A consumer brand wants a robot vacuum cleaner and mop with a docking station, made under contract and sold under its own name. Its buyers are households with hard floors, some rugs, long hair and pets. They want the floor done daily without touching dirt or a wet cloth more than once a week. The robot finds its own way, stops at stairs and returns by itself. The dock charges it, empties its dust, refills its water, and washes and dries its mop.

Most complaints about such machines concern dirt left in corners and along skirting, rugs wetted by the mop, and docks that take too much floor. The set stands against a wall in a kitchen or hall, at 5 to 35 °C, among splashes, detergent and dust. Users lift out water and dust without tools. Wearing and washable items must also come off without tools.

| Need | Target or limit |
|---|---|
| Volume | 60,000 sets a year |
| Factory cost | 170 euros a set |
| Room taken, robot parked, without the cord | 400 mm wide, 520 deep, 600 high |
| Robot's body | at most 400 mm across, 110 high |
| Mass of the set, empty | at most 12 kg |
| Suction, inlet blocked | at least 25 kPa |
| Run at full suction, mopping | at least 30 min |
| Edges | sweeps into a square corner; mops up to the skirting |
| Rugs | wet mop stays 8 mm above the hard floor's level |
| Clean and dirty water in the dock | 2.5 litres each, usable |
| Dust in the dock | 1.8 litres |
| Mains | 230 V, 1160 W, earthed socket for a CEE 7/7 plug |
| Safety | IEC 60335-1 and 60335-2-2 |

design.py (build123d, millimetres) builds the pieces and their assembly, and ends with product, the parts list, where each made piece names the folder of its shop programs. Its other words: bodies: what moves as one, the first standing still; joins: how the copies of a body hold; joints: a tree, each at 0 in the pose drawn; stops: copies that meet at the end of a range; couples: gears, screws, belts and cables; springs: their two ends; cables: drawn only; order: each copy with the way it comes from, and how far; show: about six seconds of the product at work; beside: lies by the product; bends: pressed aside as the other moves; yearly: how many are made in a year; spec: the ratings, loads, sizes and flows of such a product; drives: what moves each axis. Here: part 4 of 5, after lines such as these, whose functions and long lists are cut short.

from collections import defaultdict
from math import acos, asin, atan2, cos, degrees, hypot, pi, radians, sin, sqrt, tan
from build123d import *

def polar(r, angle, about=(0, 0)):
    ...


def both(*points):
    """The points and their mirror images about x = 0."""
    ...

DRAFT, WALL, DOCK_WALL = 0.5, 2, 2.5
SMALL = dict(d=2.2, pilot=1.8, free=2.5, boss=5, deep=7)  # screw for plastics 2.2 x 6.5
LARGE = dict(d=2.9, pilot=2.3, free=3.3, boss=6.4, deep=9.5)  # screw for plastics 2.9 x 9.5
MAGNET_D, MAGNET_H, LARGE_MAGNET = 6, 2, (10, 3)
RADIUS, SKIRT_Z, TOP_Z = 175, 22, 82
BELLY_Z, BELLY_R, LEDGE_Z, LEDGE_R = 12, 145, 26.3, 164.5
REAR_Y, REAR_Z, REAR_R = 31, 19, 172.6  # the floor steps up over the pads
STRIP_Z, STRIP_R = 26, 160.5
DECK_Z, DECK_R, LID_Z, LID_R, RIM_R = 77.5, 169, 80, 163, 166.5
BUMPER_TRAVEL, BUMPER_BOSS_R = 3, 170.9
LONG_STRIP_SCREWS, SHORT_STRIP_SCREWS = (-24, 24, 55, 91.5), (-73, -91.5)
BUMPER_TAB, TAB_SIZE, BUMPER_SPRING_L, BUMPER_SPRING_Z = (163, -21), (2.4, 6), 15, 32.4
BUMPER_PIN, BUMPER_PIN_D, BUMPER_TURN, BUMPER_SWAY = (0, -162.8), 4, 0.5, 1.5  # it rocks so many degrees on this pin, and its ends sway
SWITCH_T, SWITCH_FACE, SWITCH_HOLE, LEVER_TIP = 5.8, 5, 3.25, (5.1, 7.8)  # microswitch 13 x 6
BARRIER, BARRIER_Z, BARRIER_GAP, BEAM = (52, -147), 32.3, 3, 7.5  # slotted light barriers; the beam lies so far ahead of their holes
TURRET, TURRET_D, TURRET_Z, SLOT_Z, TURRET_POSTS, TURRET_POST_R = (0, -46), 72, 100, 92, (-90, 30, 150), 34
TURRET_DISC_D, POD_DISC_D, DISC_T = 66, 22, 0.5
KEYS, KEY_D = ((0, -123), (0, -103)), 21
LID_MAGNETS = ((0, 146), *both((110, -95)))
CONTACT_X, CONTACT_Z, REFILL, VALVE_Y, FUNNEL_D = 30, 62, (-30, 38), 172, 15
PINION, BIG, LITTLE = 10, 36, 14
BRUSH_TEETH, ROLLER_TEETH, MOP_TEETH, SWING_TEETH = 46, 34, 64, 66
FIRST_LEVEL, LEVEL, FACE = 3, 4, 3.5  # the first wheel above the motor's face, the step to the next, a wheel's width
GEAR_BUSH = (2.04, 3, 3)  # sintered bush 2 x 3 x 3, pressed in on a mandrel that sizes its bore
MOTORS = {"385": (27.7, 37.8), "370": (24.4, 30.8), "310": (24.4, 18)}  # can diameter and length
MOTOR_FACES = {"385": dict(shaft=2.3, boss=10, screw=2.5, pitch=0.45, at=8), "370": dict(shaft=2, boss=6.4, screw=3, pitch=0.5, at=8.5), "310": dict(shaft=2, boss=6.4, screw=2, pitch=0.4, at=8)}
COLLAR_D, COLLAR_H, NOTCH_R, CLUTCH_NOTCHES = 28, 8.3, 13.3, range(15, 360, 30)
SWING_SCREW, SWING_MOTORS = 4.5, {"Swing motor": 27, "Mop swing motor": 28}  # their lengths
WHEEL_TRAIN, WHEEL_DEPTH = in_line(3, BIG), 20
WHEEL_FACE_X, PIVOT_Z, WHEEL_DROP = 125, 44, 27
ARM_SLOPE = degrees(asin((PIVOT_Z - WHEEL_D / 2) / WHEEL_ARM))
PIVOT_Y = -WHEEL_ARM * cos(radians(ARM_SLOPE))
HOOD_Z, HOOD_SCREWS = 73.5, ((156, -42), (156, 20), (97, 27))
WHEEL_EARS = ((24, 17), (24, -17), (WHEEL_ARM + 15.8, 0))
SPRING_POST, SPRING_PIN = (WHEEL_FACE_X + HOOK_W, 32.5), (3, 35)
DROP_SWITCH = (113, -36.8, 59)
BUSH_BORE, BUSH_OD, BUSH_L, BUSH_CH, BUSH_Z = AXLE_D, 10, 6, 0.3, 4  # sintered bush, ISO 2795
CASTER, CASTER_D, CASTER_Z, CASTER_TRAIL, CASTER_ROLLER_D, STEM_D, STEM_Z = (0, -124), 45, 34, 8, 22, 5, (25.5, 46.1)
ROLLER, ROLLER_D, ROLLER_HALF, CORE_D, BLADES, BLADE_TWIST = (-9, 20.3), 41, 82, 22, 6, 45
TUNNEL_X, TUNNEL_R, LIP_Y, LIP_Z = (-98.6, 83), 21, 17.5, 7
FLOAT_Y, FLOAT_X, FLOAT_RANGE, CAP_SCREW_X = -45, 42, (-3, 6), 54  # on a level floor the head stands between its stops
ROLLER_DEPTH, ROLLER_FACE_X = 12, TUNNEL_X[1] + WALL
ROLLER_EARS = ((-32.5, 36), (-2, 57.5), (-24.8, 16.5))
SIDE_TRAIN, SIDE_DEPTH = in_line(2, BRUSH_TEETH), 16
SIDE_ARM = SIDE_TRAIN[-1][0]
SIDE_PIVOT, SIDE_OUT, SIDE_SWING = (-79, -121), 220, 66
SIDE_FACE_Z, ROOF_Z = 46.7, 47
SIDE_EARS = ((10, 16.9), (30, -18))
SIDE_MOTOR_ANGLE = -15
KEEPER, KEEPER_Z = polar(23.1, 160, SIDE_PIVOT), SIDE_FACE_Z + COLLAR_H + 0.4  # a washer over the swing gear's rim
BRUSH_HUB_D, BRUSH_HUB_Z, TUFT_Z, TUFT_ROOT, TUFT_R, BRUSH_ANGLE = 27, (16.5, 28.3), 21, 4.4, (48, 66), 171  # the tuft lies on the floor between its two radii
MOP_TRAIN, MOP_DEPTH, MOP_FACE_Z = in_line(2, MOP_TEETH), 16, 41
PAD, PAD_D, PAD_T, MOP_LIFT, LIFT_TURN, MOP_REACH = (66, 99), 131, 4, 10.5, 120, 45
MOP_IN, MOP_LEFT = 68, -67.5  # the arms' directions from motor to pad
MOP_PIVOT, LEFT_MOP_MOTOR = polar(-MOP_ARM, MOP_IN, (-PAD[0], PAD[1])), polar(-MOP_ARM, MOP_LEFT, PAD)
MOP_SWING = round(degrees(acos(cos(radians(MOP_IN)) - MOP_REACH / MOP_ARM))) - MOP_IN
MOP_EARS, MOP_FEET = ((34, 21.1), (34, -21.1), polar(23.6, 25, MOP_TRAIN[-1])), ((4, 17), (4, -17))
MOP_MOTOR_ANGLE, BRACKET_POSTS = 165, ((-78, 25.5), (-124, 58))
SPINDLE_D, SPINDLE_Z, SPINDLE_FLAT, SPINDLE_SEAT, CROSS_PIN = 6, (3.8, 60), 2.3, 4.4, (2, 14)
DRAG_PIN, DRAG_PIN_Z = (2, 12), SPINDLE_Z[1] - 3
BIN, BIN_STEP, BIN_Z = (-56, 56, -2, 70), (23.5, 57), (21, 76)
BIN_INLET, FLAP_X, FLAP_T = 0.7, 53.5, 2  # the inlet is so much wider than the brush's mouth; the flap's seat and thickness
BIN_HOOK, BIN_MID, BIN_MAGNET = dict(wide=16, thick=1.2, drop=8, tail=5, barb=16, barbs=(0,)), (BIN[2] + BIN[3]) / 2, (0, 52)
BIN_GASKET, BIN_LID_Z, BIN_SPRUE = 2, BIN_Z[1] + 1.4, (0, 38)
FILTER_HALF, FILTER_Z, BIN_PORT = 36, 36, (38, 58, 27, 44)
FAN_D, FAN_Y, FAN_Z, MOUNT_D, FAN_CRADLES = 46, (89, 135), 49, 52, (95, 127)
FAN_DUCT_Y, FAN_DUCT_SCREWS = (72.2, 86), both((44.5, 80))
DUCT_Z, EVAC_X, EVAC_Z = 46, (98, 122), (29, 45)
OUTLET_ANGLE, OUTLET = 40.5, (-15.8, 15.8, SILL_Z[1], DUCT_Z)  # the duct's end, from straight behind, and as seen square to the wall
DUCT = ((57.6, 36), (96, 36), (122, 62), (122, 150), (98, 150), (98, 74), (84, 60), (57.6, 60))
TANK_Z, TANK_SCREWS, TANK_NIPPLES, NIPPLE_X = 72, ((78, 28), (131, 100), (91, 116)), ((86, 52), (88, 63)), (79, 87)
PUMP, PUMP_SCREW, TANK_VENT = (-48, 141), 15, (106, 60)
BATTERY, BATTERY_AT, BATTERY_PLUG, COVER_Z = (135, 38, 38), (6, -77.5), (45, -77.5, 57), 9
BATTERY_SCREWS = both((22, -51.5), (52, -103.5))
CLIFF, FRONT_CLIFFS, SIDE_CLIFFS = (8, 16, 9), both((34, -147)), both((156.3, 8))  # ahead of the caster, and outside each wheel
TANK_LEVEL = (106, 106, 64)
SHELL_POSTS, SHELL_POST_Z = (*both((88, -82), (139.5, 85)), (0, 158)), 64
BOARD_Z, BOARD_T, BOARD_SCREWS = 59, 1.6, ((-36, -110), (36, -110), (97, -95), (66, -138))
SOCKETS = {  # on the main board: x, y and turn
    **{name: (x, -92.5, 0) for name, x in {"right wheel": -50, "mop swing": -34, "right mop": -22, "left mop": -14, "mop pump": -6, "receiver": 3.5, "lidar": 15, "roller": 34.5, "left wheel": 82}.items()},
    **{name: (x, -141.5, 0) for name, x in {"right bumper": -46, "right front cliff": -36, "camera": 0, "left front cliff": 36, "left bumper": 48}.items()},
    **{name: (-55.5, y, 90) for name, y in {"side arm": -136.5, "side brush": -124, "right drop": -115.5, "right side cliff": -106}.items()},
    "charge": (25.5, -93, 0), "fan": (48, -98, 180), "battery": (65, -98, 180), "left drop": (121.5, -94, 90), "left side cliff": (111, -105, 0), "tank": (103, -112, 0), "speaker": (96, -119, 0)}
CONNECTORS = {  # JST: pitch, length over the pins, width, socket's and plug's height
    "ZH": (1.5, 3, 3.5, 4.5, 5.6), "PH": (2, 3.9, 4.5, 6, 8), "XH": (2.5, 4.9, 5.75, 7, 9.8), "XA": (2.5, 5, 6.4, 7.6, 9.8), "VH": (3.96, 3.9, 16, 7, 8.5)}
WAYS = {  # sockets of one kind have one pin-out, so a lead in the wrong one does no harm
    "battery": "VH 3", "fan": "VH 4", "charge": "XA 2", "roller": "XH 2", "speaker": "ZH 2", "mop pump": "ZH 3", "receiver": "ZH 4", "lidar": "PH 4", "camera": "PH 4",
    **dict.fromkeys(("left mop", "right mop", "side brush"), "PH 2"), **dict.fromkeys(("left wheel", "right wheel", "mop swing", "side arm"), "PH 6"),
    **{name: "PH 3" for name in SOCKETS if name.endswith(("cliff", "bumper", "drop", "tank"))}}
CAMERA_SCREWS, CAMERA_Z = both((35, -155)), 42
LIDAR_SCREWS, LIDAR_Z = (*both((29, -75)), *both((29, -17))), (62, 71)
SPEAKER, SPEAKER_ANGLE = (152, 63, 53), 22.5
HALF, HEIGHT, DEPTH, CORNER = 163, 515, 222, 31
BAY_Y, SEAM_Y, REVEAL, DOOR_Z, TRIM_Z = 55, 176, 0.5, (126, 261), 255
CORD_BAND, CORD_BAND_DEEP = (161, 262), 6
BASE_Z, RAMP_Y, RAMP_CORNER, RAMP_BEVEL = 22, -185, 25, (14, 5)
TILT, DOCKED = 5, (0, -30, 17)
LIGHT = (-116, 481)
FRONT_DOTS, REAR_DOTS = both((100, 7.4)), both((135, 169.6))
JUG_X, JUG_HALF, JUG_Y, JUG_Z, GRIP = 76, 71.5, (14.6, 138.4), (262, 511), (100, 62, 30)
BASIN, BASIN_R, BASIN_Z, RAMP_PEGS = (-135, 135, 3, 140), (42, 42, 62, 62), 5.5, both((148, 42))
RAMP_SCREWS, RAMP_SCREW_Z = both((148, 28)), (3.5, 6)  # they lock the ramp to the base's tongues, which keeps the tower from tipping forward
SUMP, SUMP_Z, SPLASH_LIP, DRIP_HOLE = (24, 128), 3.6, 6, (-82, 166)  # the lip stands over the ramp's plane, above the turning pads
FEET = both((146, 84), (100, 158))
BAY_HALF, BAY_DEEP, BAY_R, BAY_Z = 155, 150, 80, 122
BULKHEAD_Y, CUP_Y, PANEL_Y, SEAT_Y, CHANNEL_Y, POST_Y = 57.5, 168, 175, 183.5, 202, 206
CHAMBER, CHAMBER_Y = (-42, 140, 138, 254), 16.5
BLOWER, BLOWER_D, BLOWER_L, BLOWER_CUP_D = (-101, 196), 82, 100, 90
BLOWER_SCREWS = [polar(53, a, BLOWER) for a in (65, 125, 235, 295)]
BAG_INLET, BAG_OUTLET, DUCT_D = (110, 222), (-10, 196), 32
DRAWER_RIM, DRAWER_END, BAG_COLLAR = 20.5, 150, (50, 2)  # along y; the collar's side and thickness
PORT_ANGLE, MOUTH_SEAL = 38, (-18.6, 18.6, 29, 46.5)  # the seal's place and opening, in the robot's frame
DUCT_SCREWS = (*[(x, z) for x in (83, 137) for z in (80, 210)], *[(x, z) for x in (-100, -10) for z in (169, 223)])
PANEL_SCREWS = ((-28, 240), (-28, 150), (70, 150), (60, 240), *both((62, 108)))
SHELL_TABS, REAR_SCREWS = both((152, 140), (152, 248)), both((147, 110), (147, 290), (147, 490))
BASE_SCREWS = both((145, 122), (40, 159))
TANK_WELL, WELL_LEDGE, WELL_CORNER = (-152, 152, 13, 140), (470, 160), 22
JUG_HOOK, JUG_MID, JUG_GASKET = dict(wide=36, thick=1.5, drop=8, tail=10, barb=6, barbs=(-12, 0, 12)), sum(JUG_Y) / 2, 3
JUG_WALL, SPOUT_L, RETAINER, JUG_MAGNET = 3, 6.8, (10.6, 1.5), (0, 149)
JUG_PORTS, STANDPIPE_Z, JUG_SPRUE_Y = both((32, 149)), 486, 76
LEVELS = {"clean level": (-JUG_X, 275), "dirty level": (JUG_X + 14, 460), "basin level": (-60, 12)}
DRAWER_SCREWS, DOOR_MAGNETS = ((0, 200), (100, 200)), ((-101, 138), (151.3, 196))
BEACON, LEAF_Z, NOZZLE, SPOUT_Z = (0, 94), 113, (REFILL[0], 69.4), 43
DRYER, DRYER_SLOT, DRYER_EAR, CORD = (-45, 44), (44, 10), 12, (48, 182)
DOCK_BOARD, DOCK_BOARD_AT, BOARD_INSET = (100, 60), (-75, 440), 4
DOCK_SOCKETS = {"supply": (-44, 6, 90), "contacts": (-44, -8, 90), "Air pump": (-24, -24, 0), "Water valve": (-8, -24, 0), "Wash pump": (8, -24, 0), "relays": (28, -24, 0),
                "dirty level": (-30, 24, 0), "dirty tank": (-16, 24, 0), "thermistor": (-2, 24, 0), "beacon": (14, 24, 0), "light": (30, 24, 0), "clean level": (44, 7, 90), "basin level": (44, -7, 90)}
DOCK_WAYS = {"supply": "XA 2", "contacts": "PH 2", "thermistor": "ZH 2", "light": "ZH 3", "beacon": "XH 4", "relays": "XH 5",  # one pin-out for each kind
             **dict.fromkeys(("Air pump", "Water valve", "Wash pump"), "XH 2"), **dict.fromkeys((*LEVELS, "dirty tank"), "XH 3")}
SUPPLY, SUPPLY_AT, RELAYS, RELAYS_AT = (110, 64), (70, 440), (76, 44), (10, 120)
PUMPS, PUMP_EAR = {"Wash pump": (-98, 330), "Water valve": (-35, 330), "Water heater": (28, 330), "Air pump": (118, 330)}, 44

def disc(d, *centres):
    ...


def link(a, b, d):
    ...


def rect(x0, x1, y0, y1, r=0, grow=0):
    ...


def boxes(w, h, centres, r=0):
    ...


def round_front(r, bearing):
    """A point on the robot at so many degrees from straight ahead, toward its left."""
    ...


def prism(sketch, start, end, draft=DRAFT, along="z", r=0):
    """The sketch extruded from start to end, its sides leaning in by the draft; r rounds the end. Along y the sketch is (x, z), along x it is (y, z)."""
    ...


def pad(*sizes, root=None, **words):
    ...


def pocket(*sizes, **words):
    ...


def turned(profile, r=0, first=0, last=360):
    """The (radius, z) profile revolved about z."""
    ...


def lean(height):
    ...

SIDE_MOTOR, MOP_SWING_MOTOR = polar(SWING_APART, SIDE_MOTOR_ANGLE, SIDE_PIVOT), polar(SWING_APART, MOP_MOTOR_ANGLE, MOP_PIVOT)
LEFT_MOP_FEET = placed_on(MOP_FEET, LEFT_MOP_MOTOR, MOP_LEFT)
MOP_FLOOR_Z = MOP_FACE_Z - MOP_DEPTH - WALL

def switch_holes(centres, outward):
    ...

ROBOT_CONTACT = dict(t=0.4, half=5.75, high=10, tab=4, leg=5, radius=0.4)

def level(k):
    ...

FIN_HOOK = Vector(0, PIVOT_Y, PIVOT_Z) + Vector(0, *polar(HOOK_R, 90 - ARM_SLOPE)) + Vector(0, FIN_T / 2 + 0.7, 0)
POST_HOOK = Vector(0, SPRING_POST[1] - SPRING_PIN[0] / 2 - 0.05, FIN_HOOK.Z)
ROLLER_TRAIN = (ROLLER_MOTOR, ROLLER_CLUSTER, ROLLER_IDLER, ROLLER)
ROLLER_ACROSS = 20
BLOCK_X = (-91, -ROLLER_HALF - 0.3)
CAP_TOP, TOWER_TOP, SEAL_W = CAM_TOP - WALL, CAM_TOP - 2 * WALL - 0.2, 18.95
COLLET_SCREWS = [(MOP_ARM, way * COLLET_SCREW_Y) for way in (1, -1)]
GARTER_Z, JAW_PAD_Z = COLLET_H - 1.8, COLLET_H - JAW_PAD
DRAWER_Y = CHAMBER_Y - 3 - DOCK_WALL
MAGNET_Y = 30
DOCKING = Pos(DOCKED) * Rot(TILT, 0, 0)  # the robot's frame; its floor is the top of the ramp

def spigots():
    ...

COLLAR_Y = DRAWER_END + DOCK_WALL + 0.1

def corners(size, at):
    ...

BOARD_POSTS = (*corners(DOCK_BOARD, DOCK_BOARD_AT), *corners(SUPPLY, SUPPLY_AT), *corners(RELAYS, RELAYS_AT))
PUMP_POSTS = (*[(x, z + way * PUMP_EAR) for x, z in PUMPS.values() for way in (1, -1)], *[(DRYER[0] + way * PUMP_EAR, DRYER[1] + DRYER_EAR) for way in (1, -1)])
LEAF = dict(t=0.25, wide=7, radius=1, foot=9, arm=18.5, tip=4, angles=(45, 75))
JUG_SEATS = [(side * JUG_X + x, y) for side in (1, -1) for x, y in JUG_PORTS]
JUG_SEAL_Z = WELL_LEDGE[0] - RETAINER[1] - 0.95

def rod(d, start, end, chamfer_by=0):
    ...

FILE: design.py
def make_battery():
    long, wide, high = BATTERY
    with BuildPart() as battery:
        pad(rect(-wide / 2, wide / 2, 0, high, 9), -long / 2, long / 2, 0, "x")
        chamfer([edge for end in battery.faces().filter_by(Plane.YZ) for edge in end.edges()], 1)
        pad(boxes(13, 9, [(BATTERY_PLUG[0] - BATTERY_AT[0], 0)], 1), high, BATTERY_PLUG[2] - BELLY_Z, 0)  # its socket, with the lead's latched plug
    return battery.part


def turbine(d, length, inlet):
    """A fan along z, with its inlet at z = 0."""
    with BuildPart() as fan:
        add(rod(d, 0, length, 1))
        pocket(disc(inlet) - disc(inlet / 3), 0, 10, 0)
        pocket(disc(d + 1) - disc(d - 8), length / 2 - 3, length / 2 + 3, 0)
    return fan.part


def make_suction_fan():
    return turbine(FAN_D, FAN_Y[1] - FAN_Y[0], 28)


def make_blower():
    return turbine(BLOWER_D, BLOWER_L, 34)


def make_filter():
    rear = BIN[3]
    with BuildPart() as pleats:
        pad(rect(-FILTER_HALF - 3, FILTER_HALF + 3, rear - 8.1, rear - 2.45), FILTER_Z, BIN_Z[1], 0)
        pad(rect(0.1 - FILTER_HALF, FILTER_HALF - 0.1, rear - 8.1, rear - 0.3), FILTER_Z, BIN_Z[1], 0)
        pocket(boxes(2, 28, [(x, 54) for x in range(-30, 31, 4)]), rear, rear - 5, 0, "y")
    return pleats.part


def make_mop_pump():
    ears = both((PUMP_SCREW, 0))
    with BuildPart() as pump:
        pad(link(*ears, 7) - disc(SMALL["free"], *ears), 0, WALL, 0)
        pad(disc(15.4), -2, 20, 0)
        pad(rect(-10, 10, -9, 9, 2), 20, 36, 0)
        pad(disc(3.6, (6, 25), (6, 32)), 9, 15, 0, "x")
        pad(disc(3.6, (-6, 25)), -9, -15, 0, "x")
    return pump.part


def make_vent_membrane():
    with BuildPart() as membrane:
        pad(disc(8), 0, 0.3, 0)
    return membrane.part


def make_refill_valve():
    """Its funnel catches the dock's nozzle 4 mm off centre, and the nozzle seals in the bore behind it."""
    nose = FUNNEL_D / 2 + 0.05
    with BuildPart() as valve:
        add(turned([(0.9, -19), (1.8, -19), (1.8, -10), (4.5, -10), (4.5, -5), (nose + 1, -5), (nose + 1, -3.4), (nose, -3.4), (nose, 0), (nose - 0.8, 0), (2.1, -4), (2.1, -8), (0.9, -8)]))
    return valve.part


def make_infrared_eye():
    """Beacon and receiver: a lens on a small case."""
    with BuildPart() as eye:
        pad(boxes(15, 13, [(0, 0)], 1), 0, -7, 0)
        add(rod(9.95, -1, 2.6, 0.3))
    return eye.part


def make_cliff_sensor():
    with BuildPart() as sensor:
        pad(boxes(*CLIFF[:2], [(0, 0)]), 0, CLIFF[2], 0)
        pocket(disc(4, (0, 3.5), (0, -3.5)), 0, 1, 0)
    return sensor.part


def make_speaker():
    with BuildPart() as speaker:
        add(turned([(0, 0), (7, 0), (7, 2), (14, 3.4), (14, 5), (12.5, 5), (4, 3.6), (0, 4.2)]))
    return speaker.part


def make_dust_bag():
    (x0, x1, z0, z1), (side, thick) = CHAMBER, BAG_COLLAR
    rear, front = DRAWER_END - 1.6, DRAWER_RIM + 0.5
    with BuildPart() as bag:
        pad(rect(x0 + 4, x1 - 4, z0 + 3.1, z1 - 9.5, 9), rear, front, DRAFT, "y")
        pad(disc(DUCT_D + 7, BAG_INLET), rear, COLLAR_Y, 0, "y")
        pad(boxes(side, side, [BAG_INLET], 3), COLLAR_Y, COLLAR_Y + thick, 0, "y")
        pocket(rect(x0 + 5, x1 - 5, z0 + 4.1, z1 - 10.5, 8), rear - 1, front + 1, DRAFT, "y")
        pocket(disc(DUCT_D + 3.7, BAG_INLET), rear - 1, COLLAR_Y + thick, 0, "y")
    return bag.part


def eared(body):
    """A unit that stands on z = 0, between two screws on the y axis."""
    ears = [(0, way * PUMP_EAR) for way in (1, -1)]
    with BuildPart() as unit:
        pad(link(*ears, 12) - disc(LARGE["free"], *ears), 0, DOCK_WALL, 0)
        add(body)
    return unit.part


def barbs(start, end, *centres):
    """Hose unions, whose nuts squeeze the hoses on their barbs."""
    centres, way = centres or both((10, 18)), 1 if end > start else -1
    return prism(disc(6, *centres), start, end, 0, "y") + prism(disc(10, *centres), start, end - way * 2, 0, "y")


def pump_body():
    return [prism(disc(27.7, (0, 17)), -36, 5, 0, "y"), prism(rect(-17, 17, 2, 33, 6), 4, 32, 0, "y")]


def make_wash_pump():
    return eared([*pump_body(), barbs(32, 42)])


def make_air_pump():
    return eared([*pump_body(), prism(rect(-27, -10, 19, 33, 5), 4, 24, 0, "y"), barbs(32, 42, (10, 18)), barbs(4, -6, (-21, 26))])


def make_duckbill_valve():
    with BuildPart() as valve:
        add(turned([(3, -6), (4.2, -6), (4.2, 1), (1.2, 9), (0.5, 9), (2.4, 0), (3, 0)]))
    return valve.part


def make_intake_membrane():
    """Lets the air pump draw from the dirty tank, and keeps the water back."""
    with BuildPart() as membrane:
        add(turned([(3.1, -6), (4.4, -6), (4.4, 1), (5.5, 3), (5.5, 9), (0, 9), (0, 8.5), (4.2, 8.5), (4.2, 3.6), (1.8, 1.5), (1.8, 0), (3.05, 0)]))
    return membrane.part


def make_water_valve():
    return eared([prism(rect(-10, 10, 2.2, 24, 2), -30, 5, 0, "y"), prism(rect(-22, 20, 2, 28, 5), 4, 28, 0, "y"), barbs(28, 38), barbs(4, -6, (-15.5, 18))])


def make_water_heater():
    return eared([prism(rect(-24, 24, 2, 30, 8), -36, 34, 0, "y"), barbs(34, 44)])


def make_dryer():
    wide, high = DRYER_SLOT
    return eared([prism(rect(-15, 22, -37, 37, 5), 2, 32, 0), prism(boxes(high, wide, [(DRYER_EAR, 0)]), BAY_DEEP - SEAT_Y, 2, 0)])


def card(size, parts):
    """A bought circuit board: parts are (x, y, width, length, height)."""
    with BuildPart() as board:
        pad(boxes(*size, [(0, 0)]) - disc(3.2, *corners(size, (0, 0))), 0, BOARD_T, 0)
        for x, y, wide, long, high in parts:
            pad(boxes(wide, long, [(x, y)], 1), BOARD_T, high, 0)
    return board.part


def make_power_supply():
    return card(SUPPLY, [(0, 7, 94, 46, 28), (-34, -22, 16, 12.4, 12), (34, -22, 12, 12.4, 12)])


def make_relay_module():
    return card(RELAYS, [(0, 4.2, 61, 32.6, 18), (0, -16, 14, 6, 9)])


def make_status_light():
    with BuildPart() as light:
        pad(boxes(9, 2, [(0, 0)], 0.9), 0.1, DOCK_WALL, 0, "y")
        pad(boxes(16, 8, [(0, 0)], 1), DOCK_WALL, 7, 0, "y")
    return light.part


def make_cord_bushing():
    with BuildPart() as bushing:
        add(turned([(3.4, -9.6), (5.1, -9.6), (6.5, -2.55), (5.9, -2.55), (5.9, 0), (3.4, 0)]) & prism(boxes(20, 10.6, [(0, 0)]), -10, 0, 0))
        pad(disc(15) & boxes(15, 13.2, [(0, 0)]) - disc(6.8), 0, 6.4, 0)
    return bushing.part


def make_plug():
    with BuildPart() as plug:
        add(turned([(0, 0), (18.4, 0), (18.4, 17.5), (19.75, 17.5), (19.75, 21.5), (10, 38), (6.6, 38), (5, 62), (0, 62)]))
        pad(disc(4.8, *both((9.5, 0))), 0, -19, 0)
    return plug.part


# ================================================================ how the pieces stand, move and go together
X, Y, Z = Vector(1, 0, 0), Vector(0, 1, 0), Vector(0, 0, 1)
places, bodies = defaultdict(list), defaultdict(list, dock=[])
joins, joints, couples, stops, drives, bends, springs, cables = ([] for _ in range(8))


def facing(at, z_dir, x_dir=None):
    return Location(Plane(origin=at, x_dir=x_dir, z_dir=z_dir))


def on_plane(points, z, way=Z):
    """Places at the points (x, y) and height z, or at the points (x, z) and depth z if way lies along y."""
    return [facing((u, z, v) if way.Y else (u, v, z), way, X) for u, v in points]


class Unit:
    """A sub-assembly: its frame, the body that carries it, and the steps that build it."""

    def __init__(self, name, body, frame=Location()):
        self.name, self.body, self.frame, self.steps = name, body, frame, []

    def point(self, *at):
        return [round(v, 3) for v in (self.frame * Pos(*at)).position]

    def way(self, direction):
        return [round(v, 5) for v in (self.frame * Pos(direction)).position - self.frame.position]

    def place(self, piece, *where, body=None):
        copies = []
        for at in where or [Location()]:
            places[piece].append(self.frame * at)
            copies.append(f"{piece}-{len(places[piece])}")
        bodies[body or self.body] += copies
        return copies

    def step(self, copies, way=Z, travel=40):
        moves = {"path": [self.way(move) for move in way]} if isinstance(way, list) else {"from": self.way(way), "travel": travel}
        self.steps.append({"put": copies, **(moves if self.steps else {})})

    def fit(self, piece, *where, way=Z, travel=40, body=None, **joined):
        """Puts copies in, in one step; press="Hub-1" joins them to that copy."""
        copies = self.place(piece, *where, body=body)
        self.step(copies, way, travel)
        joins.extend([copy, other, how] for copy in copies for how, other in joined.items())
        return copies[0] if len(copies) == 1 else copies

    def screws(self, piece, points, z, way=Z, travel=30, body=None):
        return self.fit(piece, *on_plane(points, z, way), way=way, travel=travel, body=body)

    def sub(self, name, at=Location(), body=None):
        return Unit(name, body or self.body, self.frame * at)

    def take(self, unit, way=Z, travel=80):
        self.steps.append({"group": unit.name, "steps": unit.steps})
        self.step(["@" + unit.name], way, travel)

    def joint(self, name, kind, at=(0, 0, 0), axis=Z, on=None, **words):
        joints.append({"name": name, "type": kind, "on": on or self.body, "moves": name, "at": self.point(*at), "axis": self.way(axis), **words})


def drive(joint, motor, rated, peak, speed, **words):
    drives.append({"joint": joint, "by": motor, "rated": rated, "peak": peak, "speed": speed, **words})


def mesh_phase(here, count, there, their_count, their_phase):
    """How a gear stands when its teeth lie in the gaps of another's."""
    towards = degrees(atan2(there[1] - here[1], there[0] - here[0]))
    return (towards - (180 - their_count * (towards + 180 - their_phase)) / count) % (360 / count)


def gear_train(box, motor, kind, centres, depth, output, gears=None, across=90, axis=Z):
    """Motor, pinion, pins and gears in a case; output is the last gear's (joint, teeth, phase)."""
    face = MOTOR_FACES[kind]
    gears = gears or [(piece, BIG, LITTLE, level(k)) for k, piece in enumerate(("Cluster gear", "Nylon cluster gear", "Steel cluster gear")[:len(centres) - 2])]
    shafts = [(f"{box.name} rotor", None, PINION), *[(f"{box.name} gear {k + 1}", gear[1], gear[2]) for k, gear in enumerate(gears)], (*output[:2], None)]
    phases = [output[2]]
    for k in reversed(range(len(centres) - 1)):
        phases.insert(0, mesh_phase(centres[k], shafts[k][2], centres[k + 1], shafts[k + 1][1], phases[0]))
    rotor = Pos(*centres[0]) * Rot(0, 0, phases[0])
    unit = box.place(motor, Pos(*centres[0]) * Rot(0, 0, across)) + box.place(motor + " shaft", rotor, body=shafts[0][0])
    box.step(unit, -Z, 50)
    box.screws(f"Motor screw M{face['screw']}", [polar(way * face["at"], across, centres[0]) for way in (1, -1)], WALL)
    wheels = [box.fit("Motor pinion" if kind == "385" else "Small pinion", rotor, body=shafts[0][0], press=unit[1])]
    box.fit(f"Pin 2x{depth}", *on_plane(centres[1:-1], 1))
    for (piece, _, _, z), (joint, _, _), at, phase in zip(gears, shafts[1:], centres[1:], phases[1:]):
        seat_at = Pos(*at, z) * Rot(0, 0, phase)
        if piece == "Steel cluster gear":
            bushed = box.sub(f"{joint} with bushes", seat_at, joint)
            wheels.append(bushed.fit(piece))
            for way, end in ((-Z, 0), (Z, 2 * LEVEL - GEAR_BUSH[2])):
                bushed.fit("Gear bush", Pos(0, 0, end), way=way, travel=10, press=wheels[-1])
            box.take(bushed, travel=40)
        else:
            wheels.append(box.fit(piece, seat_at, body=joint))
    for (joint, _, _), at in zip(shafts[:-1], centres):
        box.joint(joint, "hinge", at, axis)

    def ends_at(last):
        for (follower, _, count), (leader, their_count, _), pair in reversed(list(zip(shafts, shafts[1:], zip(wheels, [*wheels[1:], last])))):
            couples.append({"follows": follower, "drive": leader, "ratio": -their_count / count, "between": list(pair)})
        return unit

    return ends_at


def swing_drive(unit, joint, piece, at, pivot, angle, arm_angle, face_z, up):
    """A gear motor whose pinion turns the swing gear on an arm's collar."""
    phase = mesh_phase(at, LITTLE, pivot, SWING_TEETH, arm_angle)
    rotor, body = facing((*at, face_z), Z * up, (*polar(1, phase), 0)), joint + " rotor"
    motor = unit.place(piece, facing((*at, face_z), Z * up, (*polar(1, angle + 90), 0))) + unit.place(piece + " shaft", rotor, body=body)
    unit.step(motor, -Z * up, 50)
    unit.screws("Swing motor screw", [polar(way * SWING_SCREW, angle + 90, at) for way in (1, -1)], face_z + up * WALL, Z * up)
    pinion = unit.fit("Swing pinion", rotor * Pos(0, 0, 3.7), way=Z * up, body=body, glue=motor[1])
    unit.joint(body, "hinge", (*at, face_z))
    return motor, pinion


def microswitch(unit, at, way, centre, top):
    case, lever = unit.place("Microswitch", at) + unit.place("Microswitch lever", at)
    unit.step([case, lever], way, 30)
    unit.screws("Switch screw", switch_holes([centre], -1), top, way)
    return lever


def connectors(unit, board, sockets, ways):
    copies = [unit.place(f"Connector {ways[name]}", Pos(x, y, BOARD_T) * Rot(0, 0, turn))[0] for name, (x, y, turn) in sockets.items()]
    unit.step(copies)
    joins.extend([copy, board, "solder"] for copy in copies)


DRIVE_OFF = 580  # degrees of the wheels from the dock to the floor

dock = Unit("dock", "dock")
robot = Unit("robot", "robot", DOCKING)
chassis = robot.fit("Chassis")
CLIFF_Z = LEDGE_Z + WALL
robot.fit("Cliff sensor", *[Pos(*at, CLIFF_Z) * Rot(0, 0, 90) for at in FRONT_CLIFFS], *on_plane(SIDE_CLIFFS, CLIFF_Z), travel=70, glue=chassis)
for x, y in both(BUMPER_TAB):  # squeezed into their cages, before the wheel hoods cover them
    ends = [(x, y + TAB_SIZE[1] / 2 + along, BUMPER_SPRING_Z) for along in (0, BUMPER_SPRING_L)]
    springs.append({"copy": robot.fit("Bumper spring", facing(ends[0], Y)), "from": ["bumper", robot.point(*ends[0])], "to": ["robot", robot.point(*ends[1])]})

# ---------------------------------------------------------------- wheel units
for hand, side in (("left", 1), ("right", -1)):
    arm, wheel, axle_at = f"{hand} suspension", f"{hand} wheel", Pos(*WHEEL_TRAIN[-1])
    box = robot.sub(f"{hand} drive", facing((side * WHEEL_FACE_X, PIVOT_Y, PIVOT_Z), X * side, (0, *polar(1, -ARM_SLOPE))), arm)
    case = box.fit(f"{hand.capitalize()} wheel arm")
    box.fit("Axle bush", axle_at * Pos(0, 0, BUSH_Z), press=case)
    axle = box.fit("Wheel axle", axle_at, body=wheel)
    ends_at = gear_train(box, "Wheel motor", "385", WHEEL_TRAIN, WHEEL_DEPTH, (wheel, BIG, 0), axis=Z * side)
    motor = ends_at(box.fit("Axle gear", axle_at, body=wheel))
    box.fit("Wheel arm cover")
    box.screws("Small screw", WHEEL_EARS, WHEEL_DEPTH + WALL)
    rim = box.sub(f"{hand} hub and tyre", axle_at, wheel)
    rim.fit("Tyre", overmould=rim.fit("Wheel hub", press=axle))
    box.take(rim, -Z, 50)
    robot.take(box)
    robot.joint(arm, "hinge", (side * WHEEL_FACE_X, PIVOT_Y, PIVOT_Z), -X, range=[0, WHEEL_DROP], lifted=True, after={"left wheel": DRIVE_OFF})
    box.joint(wheel, "hinge", WHEEL_TRAIN[-1], Z * side)
    ends = [Vector(side * SPRING_POST[0], hook.Y, hook.Z) for hook in (FIN_HOOK, POST_HOOK)]
    robot.fit("Spring pin", Pos(side * SPRING_POST[0], SPRING_POST[1], HOOD_Z - SPRING_PIN[1]), press=chassis)
    spring = robot.fit("Suspension spring", facing(ends[0], Y))
    springs.append({"copy": spring, "from": [arm, robot.point(*ends[0])], "to": ["robot", robot.point(*ends[1])]})
    cover = robot.sub(f"{hand} hood")
    hood = cover.fit(f"{hand.capitalize()} wheel hood")
    bends.append([microswitch(cover, facing((side * DROP_SWITCH[0], *DROP_SWITCH[1:]), Z, -X), -Z, (side * DROP_SWITCH[0], DROP_SWITCH[1]), DROP_SWITCH[2]), case])
    robot.take(cover)
    robot.screws("Large screw", [(side * x, y) for x, y in HOOD_SCREWS], PIVOT_Z + WALL, travel=50)
    stops.extend({"joint": arm, "at": end, "between": [case, hood]} for end in (0, WHEEL_DROP))
    drive(wheel, motor, 0.35, 1.5, 600)

# ---------------------------------------------------------------- caster
caster = robot.sub("caster", Pos(*CASTER), "caster swivel")
fork = caster.fit("Caster fork")
roller_at = facing((0, CASTER_TRAIL, CASTER_ROLLER_D / 2), X)
caster.fit("Caster roller", roller_at, way=-Z, body="caster roller")
caster.fit("Caster pin", roller_at * Pos(0, 0, -15), way=X, press=fork)
caster.fit("Caster socket", body="robot", snap=chassis)
caster.fit("Caster stem", press=fork)
robot.take(caster, -Z)
robot.joint("caster swivel", "hinge", (*CASTER, CASTER_Z))
caster.joint("caster roller", "hinge", roller_at.position, X)

# ---------------------------------------------------------------- roller
head = robot.sub("cleaning head", body="brush float")
frame = head.fit("Brush frame")
box = head.sub("roller drive", facing((ROLLER_FACE_X, 0, 0), X, Y))
case = box.fit("Roller gear case")
ends_at = gear_train(box, "Roller motor", "385", ROLLER_TRAIN, ROLLER_DEPTH, ("roller", ROLLER_TEETH, 0),
                     [("Cluster gear", BIG, LITTLE, level(0)), ("Idler gear", BIG, BIG, level(1))], ROLLER_ACROSS)
roller_gear = box.fit("Roller gear", Pos(*ROLLER), body="roller")
drive("roller", ends_at(roller_gear), 0.06, 0.2, 6600)
box.fit("Roller gear cover")
box.screws("Small screw", ROLLER_EARS, ROLLER_DEPTH + WALL)
box.joint("roller", "hinge", ROLLER)
head.take(box, X, 60)
head.fit("Small screw", *[facing((ROLLER_FACE_X - WALL - 0.4 + lean(z - ROLLER[1]), y, z), -X) for y, z in ROLLER_EARS[:2]], way=-X, travel=20)
bellows = head.fit("Duct bellows", press=frame)
robot.take(head)
robot.joint("brush float", "hinge", (0, FLOAT_Y, ROLLER[1]), X, range=list(FLOAT_RANGE), holds_by="load", lifted=True, after={"left wheel": DRIVE_OFF})  # the floor carries it
robot.fit("Pivot cap", *[Pos(0, FLOAT_Y, ROLLER[1]) * Rot(0, 0, turn) for turn in (0, 180)], travel=60)
robot.screws("Small screw", both((CAP_SCREW_X, FLOAT_Y)), ROLLER[1] + WALL, travel=15)
stops.extend({"joint": "brush float", "at": end, "between": [frame, chassis]} for end in FLOAT_RANGE)
brush = robot.sub("main brush", Pos(0, *ROLLER), "roller")
core = brush.fit("Roller core")
brush.fit("Roller sleeve", facing((0, 0, 0), X, Y), way=-X, travel=180, press=core)
brush.fit("Roller bearing", facing((BLOCK_X[1], 0, 0), X, Y), way=-X, body="brush float")
robot.take(brush, [-X * 6.8, -Z * 60])
guard = robot.sub("guard", body="brush float")
lip = guard.fit("Brush lip", facing((0, ROLLER[0] + LIP_Y, 0), -Y, X), way=-Z, glue=guard.fit("Brush guard", snap=frame))
robot.take(guard, -Z, 40)

# ---------------------------------------------------------------- side arm
box = robot.sub("side drive", facing((*SIDE_PIVOT, SIDE_FACE_Z), -Z, (*polar(1, SIDE_OUT), 0)), "side arm")
case, pod = box.fit("Side arm"), SIDE_TRAIN[-1]
box.fit("Pod disc", Pos(*pod), way=-Z, glue=case)
ends_at = gear_train(box, "Side motor", "310", SIDE_TRAIN, SIDE_DEPTH, ("side brush", BRUSH_TEETH, SIDE_OUT - BRUSH_ANGLE))
drive("side brush", ends_at(box.fit("Side brush gear", Pos(*pod) * Rot(0, 0, SIDE_OUT - BRUSH_ANGLE), body="side brush")), 0.03, 0.2, 1200)
box.fit("Side arm cover")
box.screws("Small screw", SIDE_EARS, SIDE_DEPTH + WALL)
box.joint("side brush", "hinge", pod)
robot.take(box, -Z)
gear = robot.fit("Swing gear", facing((*SIDE_PIVOT, SIDE_FACE_Z + COLLAR_H), -Z, (*polar(1, SIDE_OUT), 0)), body="side arm")
robot.fit("Keeper washer", Pos(*KEEPER, KEEPER_Z))
robot.screws("Small screw", [KEEPER], KEEPER_Z + 0.8)
motor, pinion = swing_drive(robot, "side arm", "Swing motor", SIDE_MOTOR, SIDE_PIVOT, SIDE_MOTOR_ANGLE, SIDE_OUT, ROOF_Z, 1)
robot.joint("side arm", "hinge", (*SIDE_PIVOT, ROOF_Z), range=[-SIDE_SWING, 0])
couples.append({"follows": "side arm rotor", "drive": "side arm", "ratio": -SWING_TEETH / LITTLE, "between": [pinion, gear]})
drive("side arm", motor, 0.15, 0.5, 75)
brush = robot.sub("side brush head", Pos(*polar(SIDE_ARM, SIDE_OUT, SIDE_PIVOT)) * Rot(0, 0, BRUSH_ANGLE), "side brush")
tuft = brush.fit("Bristle tuft", way=X, glue=brush.fit("Side brush hub", snap="Side brush gear-1"))
robot.take(brush, -Z)

# ---------------------------------------------------------------- mops
for hand, side, pivot, angle, carrier in (("left", 1, LEFT_MOP_MOTOR, MOP_LEFT, "robot"), ("right", -1, MOP_PIVOT, MOP_IN, "mop swing")):
    spin, lift, braked, out = f"{hand} mop", f"{hand} mop lift", f"{hand} drag drum", Pos(*MOP_TRAIN[-1])
    box = robot.sub(f"{hand} mop drive", facing((*pivot, MOP_FACE_Z), -Z, (*polar(1, angle), 0)), carrier)
    case = box.fit("Mop case")
    ends_at = gear_train(box, "Mop motor", "370", MOP_TRAIN, MOP_DEPTH, (spin, MOP_TEETH, 0))
    upright = out * facing((0, 0, MOP_FACE_Z - MOP_LIFT), -Z, X)
    cam = box.sub(f"{hand} lift cam", body=lift)
    spindle = cam.fit("Mop spindle", upright)
    cam.fit("Pin 2x14", out * facing((-CROSS_PIN[1] / 2, 0, 0), X), way=X, press=spindle)
    sleeve = cam.fit(f"{hand.capitalize()} lift sleeve", out, body=spin)
    cam.fit(f"{hand.capitalize()} lift cap", out, way=-Z, body=spin, weld=sleeve)
    box.take(cam, travel=50)
    motor = ends_at(sleeve)
    box.fit("O-ring", out * Pos(0, 0, SEAL_W))
    box.fit("Mop cover")
    box.screws("Small screw", MOP_EARS, MOP_DEPTH + WALL)
    tower_top = out * facing((0, 0, TOWER_TOP), -Z, X)
    key = box.fit("Pin 2x12", upright * facing((-DRAG_PIN[1] / 2, 0, DRAG_PIN_Z), X), way=X, body=lift, press=spindle)  # pressed with the spindle's end in a vee
    drum = box.fit("Drag drum", tower_top, way=-Z, body=braked)
    drag = box.fit("Drag collet", tower_top, way=-Z)
    box.screws("Small screw", COLLET_SCREWS, TOWER_TOP - WALL, -Z)
    box.fit("Garter spring", tower_top * Pos(0, 0, GARTER_Z), way=-Z, press=drag)
    if side < 0:
        gear = box.fit("Swing gear", facing((0, 0, 0), -Z, X), way=-Z)
    robot.take(box)
    if side > 0:
        robot.screws("Small screw", LEFT_MOP_FEET, MOP_FLOOR_Z + 0.5, -Z)
    box.joint(spin, "hinge", MOP_TRAIN[-1])
    box.joint(lift, "screw", MOP_TRAIN[-1], on=spin, pitch=side * MOP_LIFT * 360 / LIFT_TURN, range=sorted([0, side * LIFT_TURN]), holds_by=[drag, drum])
    box.joint(braked, "hinge", MOP_TRAIN[-1], on=spin)
    couples.append({"follows": braked, "drive": lift, "ratio": 1, "between": [drum, key]})
    drive(spin, motor, 0.2, 0.7, 1080)
    robot.fit("Mop hub", robot.frame.inverse() * box.frame * upright, way=-Z, body=lift, glue=spindle)
    holder = box.sub(f"{hand} pad", upright, lift)
    plate = holder.fit("Mop plate")
    magnet = holder.fit("Magnet", Pos(0, 0, SPINDLE_Z[0] - MAGNET_H), glue=plate)
    holder.fit("Mop pad", way=-Z, glue=plate)
    joins.append([magnet, spindle, "magnet"])
    robot.take(holder, -Z)
bracket = robot.sub("mop swing drive")
bracket.fit("Swing bracket")
motor, pinion = swing_drive(bracket, "mop swing", "Mop swing motor", MOP_SWING_MOTOR, MOP_PIVOT, MOP_MOTOR_ANGLE, MOP_IN, ROOF_Z + WALL, -1)
robot.take(bracket)
robot.screws("Large screw", BRACKET_POSTS, ROOF_Z + WALL)
robot.joint("mop swing", "hinge", (*MOP_PIVOT, ROOF_Z), range=[0, MOP_SWING])
couples.append({"follows": "mop swing rotor", "drive": "mop swing", "ratio": -SWING_TEETH / LITTLE, "between": [pinion, gear]})
drive("mop swing", motor, 0.4, 0.5, 38)  # 0.1 N m at 30 rpm through 66 : 14; the clutch sets the peak

# ---------------------------------------------------------------- water, air and electrics
tank = robot.sub("water tank")
tank.fit("Vent membrane", Pos(*TANK_VENT, TANK_Z + 1.8), glue=tank.fit("Water tank lid", weld=tank.fit("Water tank")))
tank.fit("Level sensor", facing((TANK_LEVEL[0], TANK_LEVEL[1] - lean(TANK_LEVEL[2] - 5 - DUCT_Z - WALL), TANK_LEVEL[2]), Y, X), way=Y, glue="Water tank-1")
robot.take(tank)
robot.screws("Large screw", TANK_SCREWS, DUCT_Z + WALL)
robot.fit("Flap gasket", facing((DUCT[0][0] - 2.9, 0, 0), X, Y), glue=chassis)
robot.fit("Outlet gasket", Rot(0, 0, -OUTLET_ANGLE), way=Y, glue=chassis)
catch = robot.fit("Magnet", Pos(*BIN_MAGNET, BIN_Z[0] - MAGNET_H), travel=70, glue=chassis)
robot.fit("Mop pump", Pos(*PUMP, REAR_Z + WALL + 6))
robot.screws("Small screw", [(PUMP[0] + way * PUMP_SCREW, PUMP[1]) for way in (1, -1)], REAR_Z + 2 * WALL + 6, travel=50)
duct = robot.sub("fan inlet")
duct.fit("Fan gasket", facing((0, FAN_DUCT_Y[0], 0), -Y, X), way=-Y, glue=duct.fit("Fan duct"))
robot.take(duct)
robot.screws("Large screw", FAN_DUCT_SCREWS, FAN_Z + WALL)
fan = robot.sub("fan", facing((0, FAN_Y[0], FAN_Z), Y, X))
motor = fan.fit("Suction fan")
fan.fit("Fan mount", Pos(0, 0, -3), way=-Z, press=motor)
fan.fit("Fan mount", facing((0, 0, FAN_Y[1] - FAN_Y[0] + 3), -Z, X), press=motor)
robot.take(fan)
robot.fit("Speaker", Pos(SPEAKER) * Rot(0, 0, SPEAKER_ANGLE) * facing((-0.2, 0, 0), X), glue=chassis)
robot.fit("Light barrier", *[Pos(*at, BARRIER_Z) * Rot(0, 0, 180) for at in both(BARRIER)])
robot.screws("Switch screw", switch_holes(both(BARRIER), -1), BARRIER_Z + SWITCH_T)
board = robot.sub("controller", Pos(0, 0, BOARD_Z))
main_board = board.fit("Main board")
board.fit("Key switch", *on_plane(KEYS, BOARD_T), solder=main_board)
connectors(board, main_board, SOCKETS, WAYS)
robot.take(board)
robot.screws("Large screw", BOARD_SCREWS, BOARD_Z + BOARD_T)
robot.fit("Camera")
robot.screws("Small screw", CAMERA_SCREWS, CAMERA_Z + WALL, travel=50)

# ---------------------------------------------------------------- upper shell, bumper, battery, bin and lid
top = robot.sub("top")
shell = top.fit("Upper shell")
magnets = top.fit("Magnet", *on_plane(LID_MAGNETS, DECK_Z - MAGNET_H), glue=shell)
top.fit("Key pad", way=-Z, press=shell)
top.fit("Turret disc", Pos(*TURRET, TURRET_Z - DISC_T), glue=top.fit("Turret cover", Pos(*TURRET)))
top.screws("Small screw", [polar(TURRET_POST_R, a, TURRET) for a in TURRET_POSTS], DECK_Z, -Z)
lidar = top.place("Lidar", Pos(*TURRET)) + top.place("Lidar head", Pos(*TURRET), body="lidar")
top.step(lidar, -Z, 60)
top.screws("Small screw", LIDAR_SCREWS, LIDAR_Z[1] - WALL, -Z)
top.joint("lidar", "hinge", (*TURRET, LIDAR_Z[1]))
drive("lidar", lidar, 0.005, 0.02, 2160)
SKIN_R = RADIUS - lean(CONTACT_Z - SKIRT_Z)
for side in (1, -1):
    outward = Vector(*polar(1, degrees(acos(side * CONTACT_X / SKIN_R))))
    top.fit("Robot contact", facing(outward * (SKIN_R + ROBOT_CONTACT["t"] + 0.05) + Z * CONTACT_Z, -outward, outward.cross(Z)), way=outward, glue=shell)
top.fit("Dock receiver", facing((0, SKIN_R - WALL - 0.25, CONTACT_Z), Y, X), way=[-Y * 3, -Z * 60], glue=shell)
top.fit("Refill valve", facing((REFILL[0], VALVE_Y, REFILL[1]), Y, X), way=-Y, travel=15, press=shell)
robot.take(top)
robot.screws("Large screw", SHELL_POSTS, SHELL_POST_Z - WALL, -Z, 80)
front = robot.sub("bumper shell", body="bumper")
front.fit("Front window", way=-Y, glue=front.fit("Bumper"))
robot.take(front)
strips = [robot.fit(piece, way=-Z, body="bumper") for piece in ("Long strip", "Short strip")]
robot.screws("Small screw", [round_front(BUMPER_BOSS_R, a) for a in (*LONG_STRIP_SCREWS, *SHORT_STRIP_SCREWS)], STRIP_Z - WALL, -Z, body="bumper")
robot.joint("bumper", "turn-slide", (*BUMPER_PIN, LEDGE_Z + 1), Y, about=robot.way(Z), range={"slide": [0, BUMPER_TRAVEL], "turn": [-BUMPER_TURN, BUMPER_TURN]}, after={"bumper.slide": BUMPER_TRAVEL / 2})
stops.extend({"joint": "bumper.slide", "at": end, "between": [strips[0], chassis]} for end in (0, BUMPER_TRAVEL))
robot.fit("Battery", Pos(*BATTERY_AT, BELLY_Z), way=-Z, travel=60)
robot.fit("Battery cover", way=-Z)
robot.screws("Cover screw", BATTERY_SCREWS, COVER_Z, -Z)
dust = robot.sub("bin")
box = dust.fit("Dust bin")
dust.fit("Bin flap", facing((FLAP_X, 0, 0), X, Y), way=X, glue=box)
joins.append([dust.fit("Magnet", Pos(*BIN_MAGNET, BIN_Z[0]), way=-Z, glue=box), catch, "magnet"])
dust.fit("Filter", travel=60)
lid = dust.sub("sealed bin lid")
lid.fit("Bin gasket", Pos(0, 0, BIN_LID_Z - BIN_GASKET), way=-Z, glue=lid.fit("Bin lid", snap=box))
dust.take(lid, travel=40)
robot.take(dust)
bends.append([bellows, box])
lid = robot.sub("lid")
joins.extend([*pair, "magnet"] for pair in zip(lid.fit("Magnet", *on_plane(LID_MAGNETS, DECK_Z), way=-Z, glue=lid.fit("Top lid")), magnets))
robot.take(lid)

# ---------------------------------------------------------------- dock
base = dock.fit("Dock base")
dock.fit("Foot", *on_plane(FEET, 3), way=-Z, glue=base)
(x, z), rim_y = LEVELS["basin level"], BASIN[3] + DOCK_WALL
dock.fit("Level sensor", facing((x, rim_y + lean(z + 5 - SUMP_Z + 1.6), z), Y, X), way=[Y, -Z * 30], glue=base)
core = dock.sub("dock core")
frame = core.fit("Inner frame")
core.fit("Large magnet", *on_plane(DOOR_MAGNETS, MAGNET_Y + 0.2, Y), way=-Y, glue=frame)
core.fit("Dock contact", *[facing((x, BAY_DEEP, z), X, -Y) for x, z in both((CONTACT_X, LEAF_Z))], way=-Y, travel=120)
core.screws("Small screw", both((CONTACT_X, LEAF_Z)), BAY_DEEP - LEAF["t"], -Y, 120)
core.fit("Refill nozzle", *on_plane([NOZZLE], BAY_DEEP, -Y), way=-Y, travel=120, press=frame)
core.fit("Dock beacon", *on_plane([BEACON], BAY_DEEP + DOCK_WALL, -Y), way=Y, glue=frame)
core.fit("Drain pipe", way=-Y, travel=120, glue=frame)
core.fit("Motor filter", *on_plane([BAG_OUTLET], CUP_Y - DOCK_WALL, -Y), way=-Y, travel=160, press=frame)
fan = core.sub("blower set", facing((BLOWER[0], CUP_Y - DOCK_WALL - 3, BLOWER[1]), -Y, X))
motor = fan.fit("Blower")
fan.fit("Blower mount", Pos(0, 0, -3), way=-Z, press=motor)
fan.fit("Blower mount", facing((0, 0, BLOWER_L + 3), -Z, X), press=motor)
core.take(fan, -Y, 160)
core.fit("Blower cap", way=-Y)
core.screws("Large screw", BLOWER_SCREWS, BAY_Y, -Y, 60)
rear = core.sub("panel")
panel = rear.fit("Equipment panel")
rear.fit("Duct seal", *on_plane(spigots(), CUP_Y - 1.5, Y), way=-Y, glue=panel)
core.take(rear, Y, 100)
core.screws("Large screw", PANEL_SCREWS, PANEL_Y + DOCK_WALL, Y)
core.fit("Port seal", DOCKING * Rot(0, 0, -PORT_ANGLE), way=-Y, travel=100, glue=panel)
core.fit("Duct cover", way=Y)
core.screws("Large screw", DUCT_SCREWS, CHANNEL_Y + DOCK_WALL, Y)
for piece, (x, z) in PUMPS.items():
    core.fit(piece, facing((x, SEAT_Y, z), Y, -X), way=Y)
core.fit("Dryer", facing((DRYER[0], SEAT_Y, DRYER[1] + DRYER_EAR), Y, -Z), way=Y, travel=60)
core.screws("Large screw", PUMP_POSTS, SEAT_Y + DOCK_WALL, Y, 50)
board = core.sub("dock controller", facing((DOCK_BOARD_AT[0], SEAT_Y, DOCK_BOARD_AT[1]), Y, -X))
connectors(board, board.fit("Dock board"), DOCK_SOCKETS, DOCK_WAYS)
core.take(board, Y)
for piece, (x, z) in (("Power supply", SUPPLY_AT), ("Relay module", RELAYS_AT)):
    core.fit(piece, facing((x, SEAT_Y, z), Y, -X), way=Y)
core.screws("Large screw", BOARD_POSTS, SEAT_Y + BOARD_T, Y, 50)
dock.take(core, travel=60)
dock.screws("Large screw", BASE_SCREWS, BASE_Z - DOCK_WALL, -Z, 40)
wells = dock.sub("well with seals")
tank_well = wells.fit("Tank well")
wells.fit("O-ring", *on_plane(JUG_SEATS, JUG_SEAL_Z), travel=60)
wells.fit("Seal retainer", *on_plane(JUG_SEATS, WELL_LEDGE[0] - RETAINER[1]), travel=60, weld=tank_well)
for x, z in (LEVELS["clean level"], LEVELS["dirty level"]):
    wells.fit("Level sensor", facing((x, TANK_WELL[3] + DOCK_WALL - lean(HEIGHT - DOCK_WALL - z - 5), z), Y, X), way=Y, glue=tank_well)
wells.fit("Hall switch", facing((JUG_X + JUG_MAGNET[0], JUG_MAGNET[1] + 3, WELL_LEDGE[0] - DOCK_WALL), -Z, X), way=-Z, glue=tank_well)
dock.take(wells, travel=280)  # before the front shell, so that its hoses are pushed on and its leads threaded from the open sides
dock.screws("Large screw", REAR_DOTS, HEIGHT - 3)
front = dock.sub("dock front")
front.fit("Status light", Pos(LIGHT[0], 0, LIGHT[1]), way=Y, glue=front.fit("Front shell"))
dock.take(front, -Y, 200)
dock.screws("Large screw", SHELL_TABS, BAY_Y, -Y, 70)
dock.screws("Large screw", FRONT_DOTS, HEIGHT - 3)
back = dock.sub("dock back")
back.fit("Cord bushing", *on_plane([CORD], DEPTH - CORD_BAND_DEEP, Y), way=Y, snap=back.fit("Rear shell"))
dock.take(back, Y)
dock.screws("Large screw", REAR_SCREWS, POST_Y + DOCK_WALL, Y)
PLUG = facing((-130, 268, 19.75), X, Y)
dock.fit("Plug", PLUG)
for name, side in (("clean tank", -1), ("dirty tank", 1)):
    jug = dock.sub(name, Pos(side * JUG_X, 0, 0))
    vessel = jug.fit("Water jug")
    if side > 0:
        jug.fit("Intake membrane", Pos(*JUG_PORTS[0], STANDPIPE_Z), press=vessel)
        jug.fit("Magnet", Pos(*JUG_MAGNET, WELL_LEDGE[0] + 0.3), way=-Z, press=vessel)
    jug.fit("Duckbill valve", Pos(*JUG_PORTS[side > 0], STANDPIPE_Z), press=vessel)  # lets dirty water, or the clean tank's air, in and nothing out
    lid = jug.sub(f"{name} lid")
    cover = lid.fit("Jug lid", snap=vessel)
    lid.fit("Jug handle", Pos(0, JUG_MID, HEIGHT), weld=cover)
    lid.fit("Jug gasket", Pos(0, 0, HEIGHT - WALL - JUG_GASKET), way=-Z, press=cover)
    jug.take(lid, travel=40)
    dock.take(jug, travel=280)
    joins.append([vessel, tank_well, "rests"])
drawer = dock.sub("bag drawer", body="drawer")
door = drawer.fit("Bag door")
drawer.fit("Large magnet", *on_plane(DOOR_MAGNETS, MAGNET_Y, -Y), way=Y, glue=door)  # with the frame's two they hold it shut
scoop = drawer.fit("Bag drawer", way=Y, travel=60)
drawer.screws("Large screw", DRAWER_SCREWS, DRAWER_Y + DOCK_WALL, Y, 170)
drawer.fit("Drawer gasket", facing((0, CHAMBER_Y + 1, 0), -Y, X), way=Y, travel=170, glue=scoop)
drawer.fit("Collar holder", way=Y, weld=scoop)
drawer.fit("Dust bag", travel=120, rests=scoop)
dock.take(drawer, -Y, 180)
dock.joint("drawer", "slide", (0, CHAMBER_Y, CHAMBER[2]), -Y, range=[0, 150], comes_out=True)
dock.fit("Wash tray", way=[Z * 26, -Y * 200], rests=base)
ramp = dock.fit("Ramp", way=[Z * 8, -Y * 100], rests=base)
dock.screws("Large screw", RAMP_SCREWS, RAMP_SCREW_Z[0], -Z, 40)
bends.extend([[tuft, ramp], [lip, ramp]])
dock.take(robot, [Vector(0, -7, 1.5), Vector(0, -4, 2), -Y * 380])

UNDOCK_R = 4070
robot.joint("robot", "hinge", (0, 0, UNDOCK_R), -X, on="dock", range=[0, TILT], lifts_off=True, comes_out=True)
couples.append({"follows": "robot", "drive": "left wheel", "friction": True, "between": [ramp, "Tyre-1"]})


# ================================================================ cables and hoses
BEND = 3.5  # radius, in diameters
# Each way: the straight run from the first end, the corners, and the straight run into the last end.
ROUTES = {
    "refill": (16.5, (-27, 141, 66.5), (29, 142, 67), (55, 84, 66), 4),
    "suction": (4, (44, 85, 57), (36, 112, 50), (28, 147, 47), 24.5),
    "left pad": (59, (39, 131, 60), 33),
    "right pad": (11, 7.5),
    "clean water": (56, 19),
    "to valve": (21.5, 25.5),
    "to heater": (27.5, 21.5),
    "to tray": (22, (86, 209, 395), 48.5),
    "to robot": (26, (-30, 209, 284), (-30, 209, 140), 26),
    "vacuum": (60, 22.5),
    "dirty water": (130, (24, 171.5, 275), (24, 171.5, 98), 41),
    "dip": (21.5, 239.5),
    "cord": (17.5, 27),
    "mains": (14, 14),
    "battery": (36, (45, -52.5, 68), 11.5),
    "supply mains": (25, 14),
    "heater": (1.5, 72.5),
    "dryer": (10, (-9, 210, 150), 1.5),
    "fan": (4, (-24, -34, 49), (-80, 22, 55), (-46.5, 87, 60), 19.5),
    "roller": (7.5, 5.5),
    "blower": (12, (-45, 192, 160), (-64, 184, 162.5), (-64, 125, 162.5), 12),
    "supply": (9, 19.5),
    "left wheel": (9.5, (73, -38, 45.5), 4.5),
    "right wheel": (10.5, 4),
    "relays": (7.5, (-15, 207, 399), 15.5),
    "Wash pump": (13, (-72, 207, 291), 6),
    "left mop": (6.5, (-61, -75, 75), (-61, 96, 75), (33, 118, 75), 11),
    "Air pump": (6, (67, 200, 401), (77, 200, 289), 6),
    "Water valve": (13.5, (-67, 206, 295), 6),
    "right mop": (6.5, (-88, -75, 75), 7),
    "side brush": (5, (-81, -110, 73), 3),
    "thermistor": (10.5, (-1, 196, 402), 4.5),
    "side arm": (11, (-49, -153, 59), 27),
    "mop swing": (5, (-47, -92, 71.5), 3.5),
    "beacon": (16.5, (-44, 211, 106), 26),
    "light": (12.5, (-157, 164, 478), (-157, 25, 478), 15.5),
    "mop pump": (11.5, (8, -79, 61), (-62.5, 30, 47), (-53, 92, 56), 6),
    "lidar": (9.5, (8.5, -78.5, 63), (34, -66.5, 54.5), (31.5, -16, 54), (-17.5, -17.5, 54), 7),  # with a loop that lets the upper shell be lifted and unplugged
    "camera": (4.5, (32, -149, 72), 4.5),
    "leaf 1": (18.5, (8, 211, 275), (56, 178, 122), 3.5),
    "leaf 2": (13.5, (-36, 215, 352), (-44, 204, 120), 1),
    "receiver": (7, (62.5, -18.5, 76.5), (59, 92, 75.5), 10.5),
    "speaker": (11, (153, -74.5, 71.5), 3.5),
    "left drop": (6, (112, -26, 75.5), 4.5),
    "right drop": (4, (-89, -28, 72), (-112, -26, 76.5), 4.5),
    "left bumper": (6, (52, -153, 72), 12),
    "right bumper": (6, (-52, -153, 72), 12),
    "left front cliff": (6, (36, -152, 72), 12),
    "right front cliff": (6, (-36, -152, 72), 12),

    "left side cliff": (6, (155, -70.5, 74.5), (155, -19.5, 55), 8),
    "right side cliff": (6, (-141, -85, 71.5), (-154.5, -73, 62.5), (-155, -20, 70), 8),
    "contact 1": (5, (33, -75.5, 75), (43, -7, 61.5), (58, -5, 61), (58, 70, 62.5), 27),
    "contact 2": (12.5, (6, -84, 60), (-59, -7, 60), (-59.5, 74, 62), (-53, 99, 63), (-60, 124, 61.5), (-60, 151, 61.5), 4.5),
    "tank": (8, (131.5, -84.5, 75.5), (154, -64, 76), (165, 40.5, 75), (134.5, 106.5, 64), 8),
    "earth": (12, 30),
    "exhaust": (30, (73.5, 207.5, 261), 48.5),
    "drip": (60, (-50, 171.5, 280), (-50, 171.5, 160), 97),
    "basin level": (8, (-130, 200, 400), (-120, 195, 34), (-118, 150, 34), (-118, 150, 12), 20),
    "clean level": (10.5, (-135, 204, 290), (-135, 160, 290), 10),
    "dirty level": (8, (-12, 200, 484), (-12, 166, 484), (2.5, 167.5, 456), 10),
    "dirty tank": (8, (-12.5, 198, 481), (-13, 168, 483), (-1.5, 168, 455), 9),
}


def end_on(unit, copy, at, way):
    """A point and the way out of it, from a copy's own coordinates into the unit's."""
    piece, number = copy.rsplit("-", 1)
    frame = unit.frame.inverse() * places[piece][int(number) - 1]
    return (frame * Pos(at)).position, (frame * Pos(way)).position - frame.position


def lay(unit, name, d, finishes, start, end, body=None):
    """One core, or two side by side, along a route with rounded corners; the last straight run moves with body."""
    (first, out), (last, back) = [(Vector(at), Vector(way)) for at, way in (start, end)]
    lead, *corners, tail = ROUTES[name]
    line = [first, first + out * lead, *map(Vector, corners), last + back * tail, last]
    aside = Plane(first, z_dir=out).x_dir * d * (len(finishes) - 1) / 2
    through = [(first, out, aside)]
    for before, corner, after in zip(line, line[1:], line[2:]):
        coming, going = (corner - before).normalized(), (after - corner).normalized()
        angle = coming.get_angle(going)
        reach = (BEND * d + aside.length) * tan(radians(angle) / 2)
        through.append((corner - coming * reach, coming, aside))
        aside = aside.rotate(Axis((0, 0, 0), coming.cross(going)), angle)
        through.append((corner + going * reach, going, aside))
    through.append((last, -back, aside))
    carriers = [unit.body] * (len(through) - 2) + [body or unit.body] * 2
    for finish, side in zip(finishes, (1, -1)):
        points = [[carrier, unit.point(*at + aside * side), unit.way(way)] for carrier, (at, way, aside) in zip(carriers, through)]
        cables.append({"d": d, "finish": finish, "through": points})


def socket(name):
    x, y, _ = SOCKETS[name]
    family = WAYS[name][:2]
    _, _, wide, low, high = CONNECTORS[family]
    return ((x, y + wide / 2 + 1.5, BOARD_Z + BOARD_T + low / 2), Y) if family == "VH" else ((x, y, BOARD_Z + BOARD_T + high - 0.5), Z)


def dock_socket(name, pin=0):
    x, y, _ = DOCK_SOCKETS[name]
    return end_on(dock, "Dock board-1", (x, y + pin, BOARD_T + CONNECTORS[DOCK_WAYS[name][:2]][4] - 0.5), Z)


def tail_socket(copy, kind, side):
    return end_on(robot, copy, (side * 2.5, 0, -MOTORS[kind][1] - 3.3), X * side)


PAIR, SENSOR, MAINS, WHITE = ("red rubber", "black rubber"), ("grey rubber", "black rubber"), ("brown rubber", "blue rubber"), ("white rubber",)
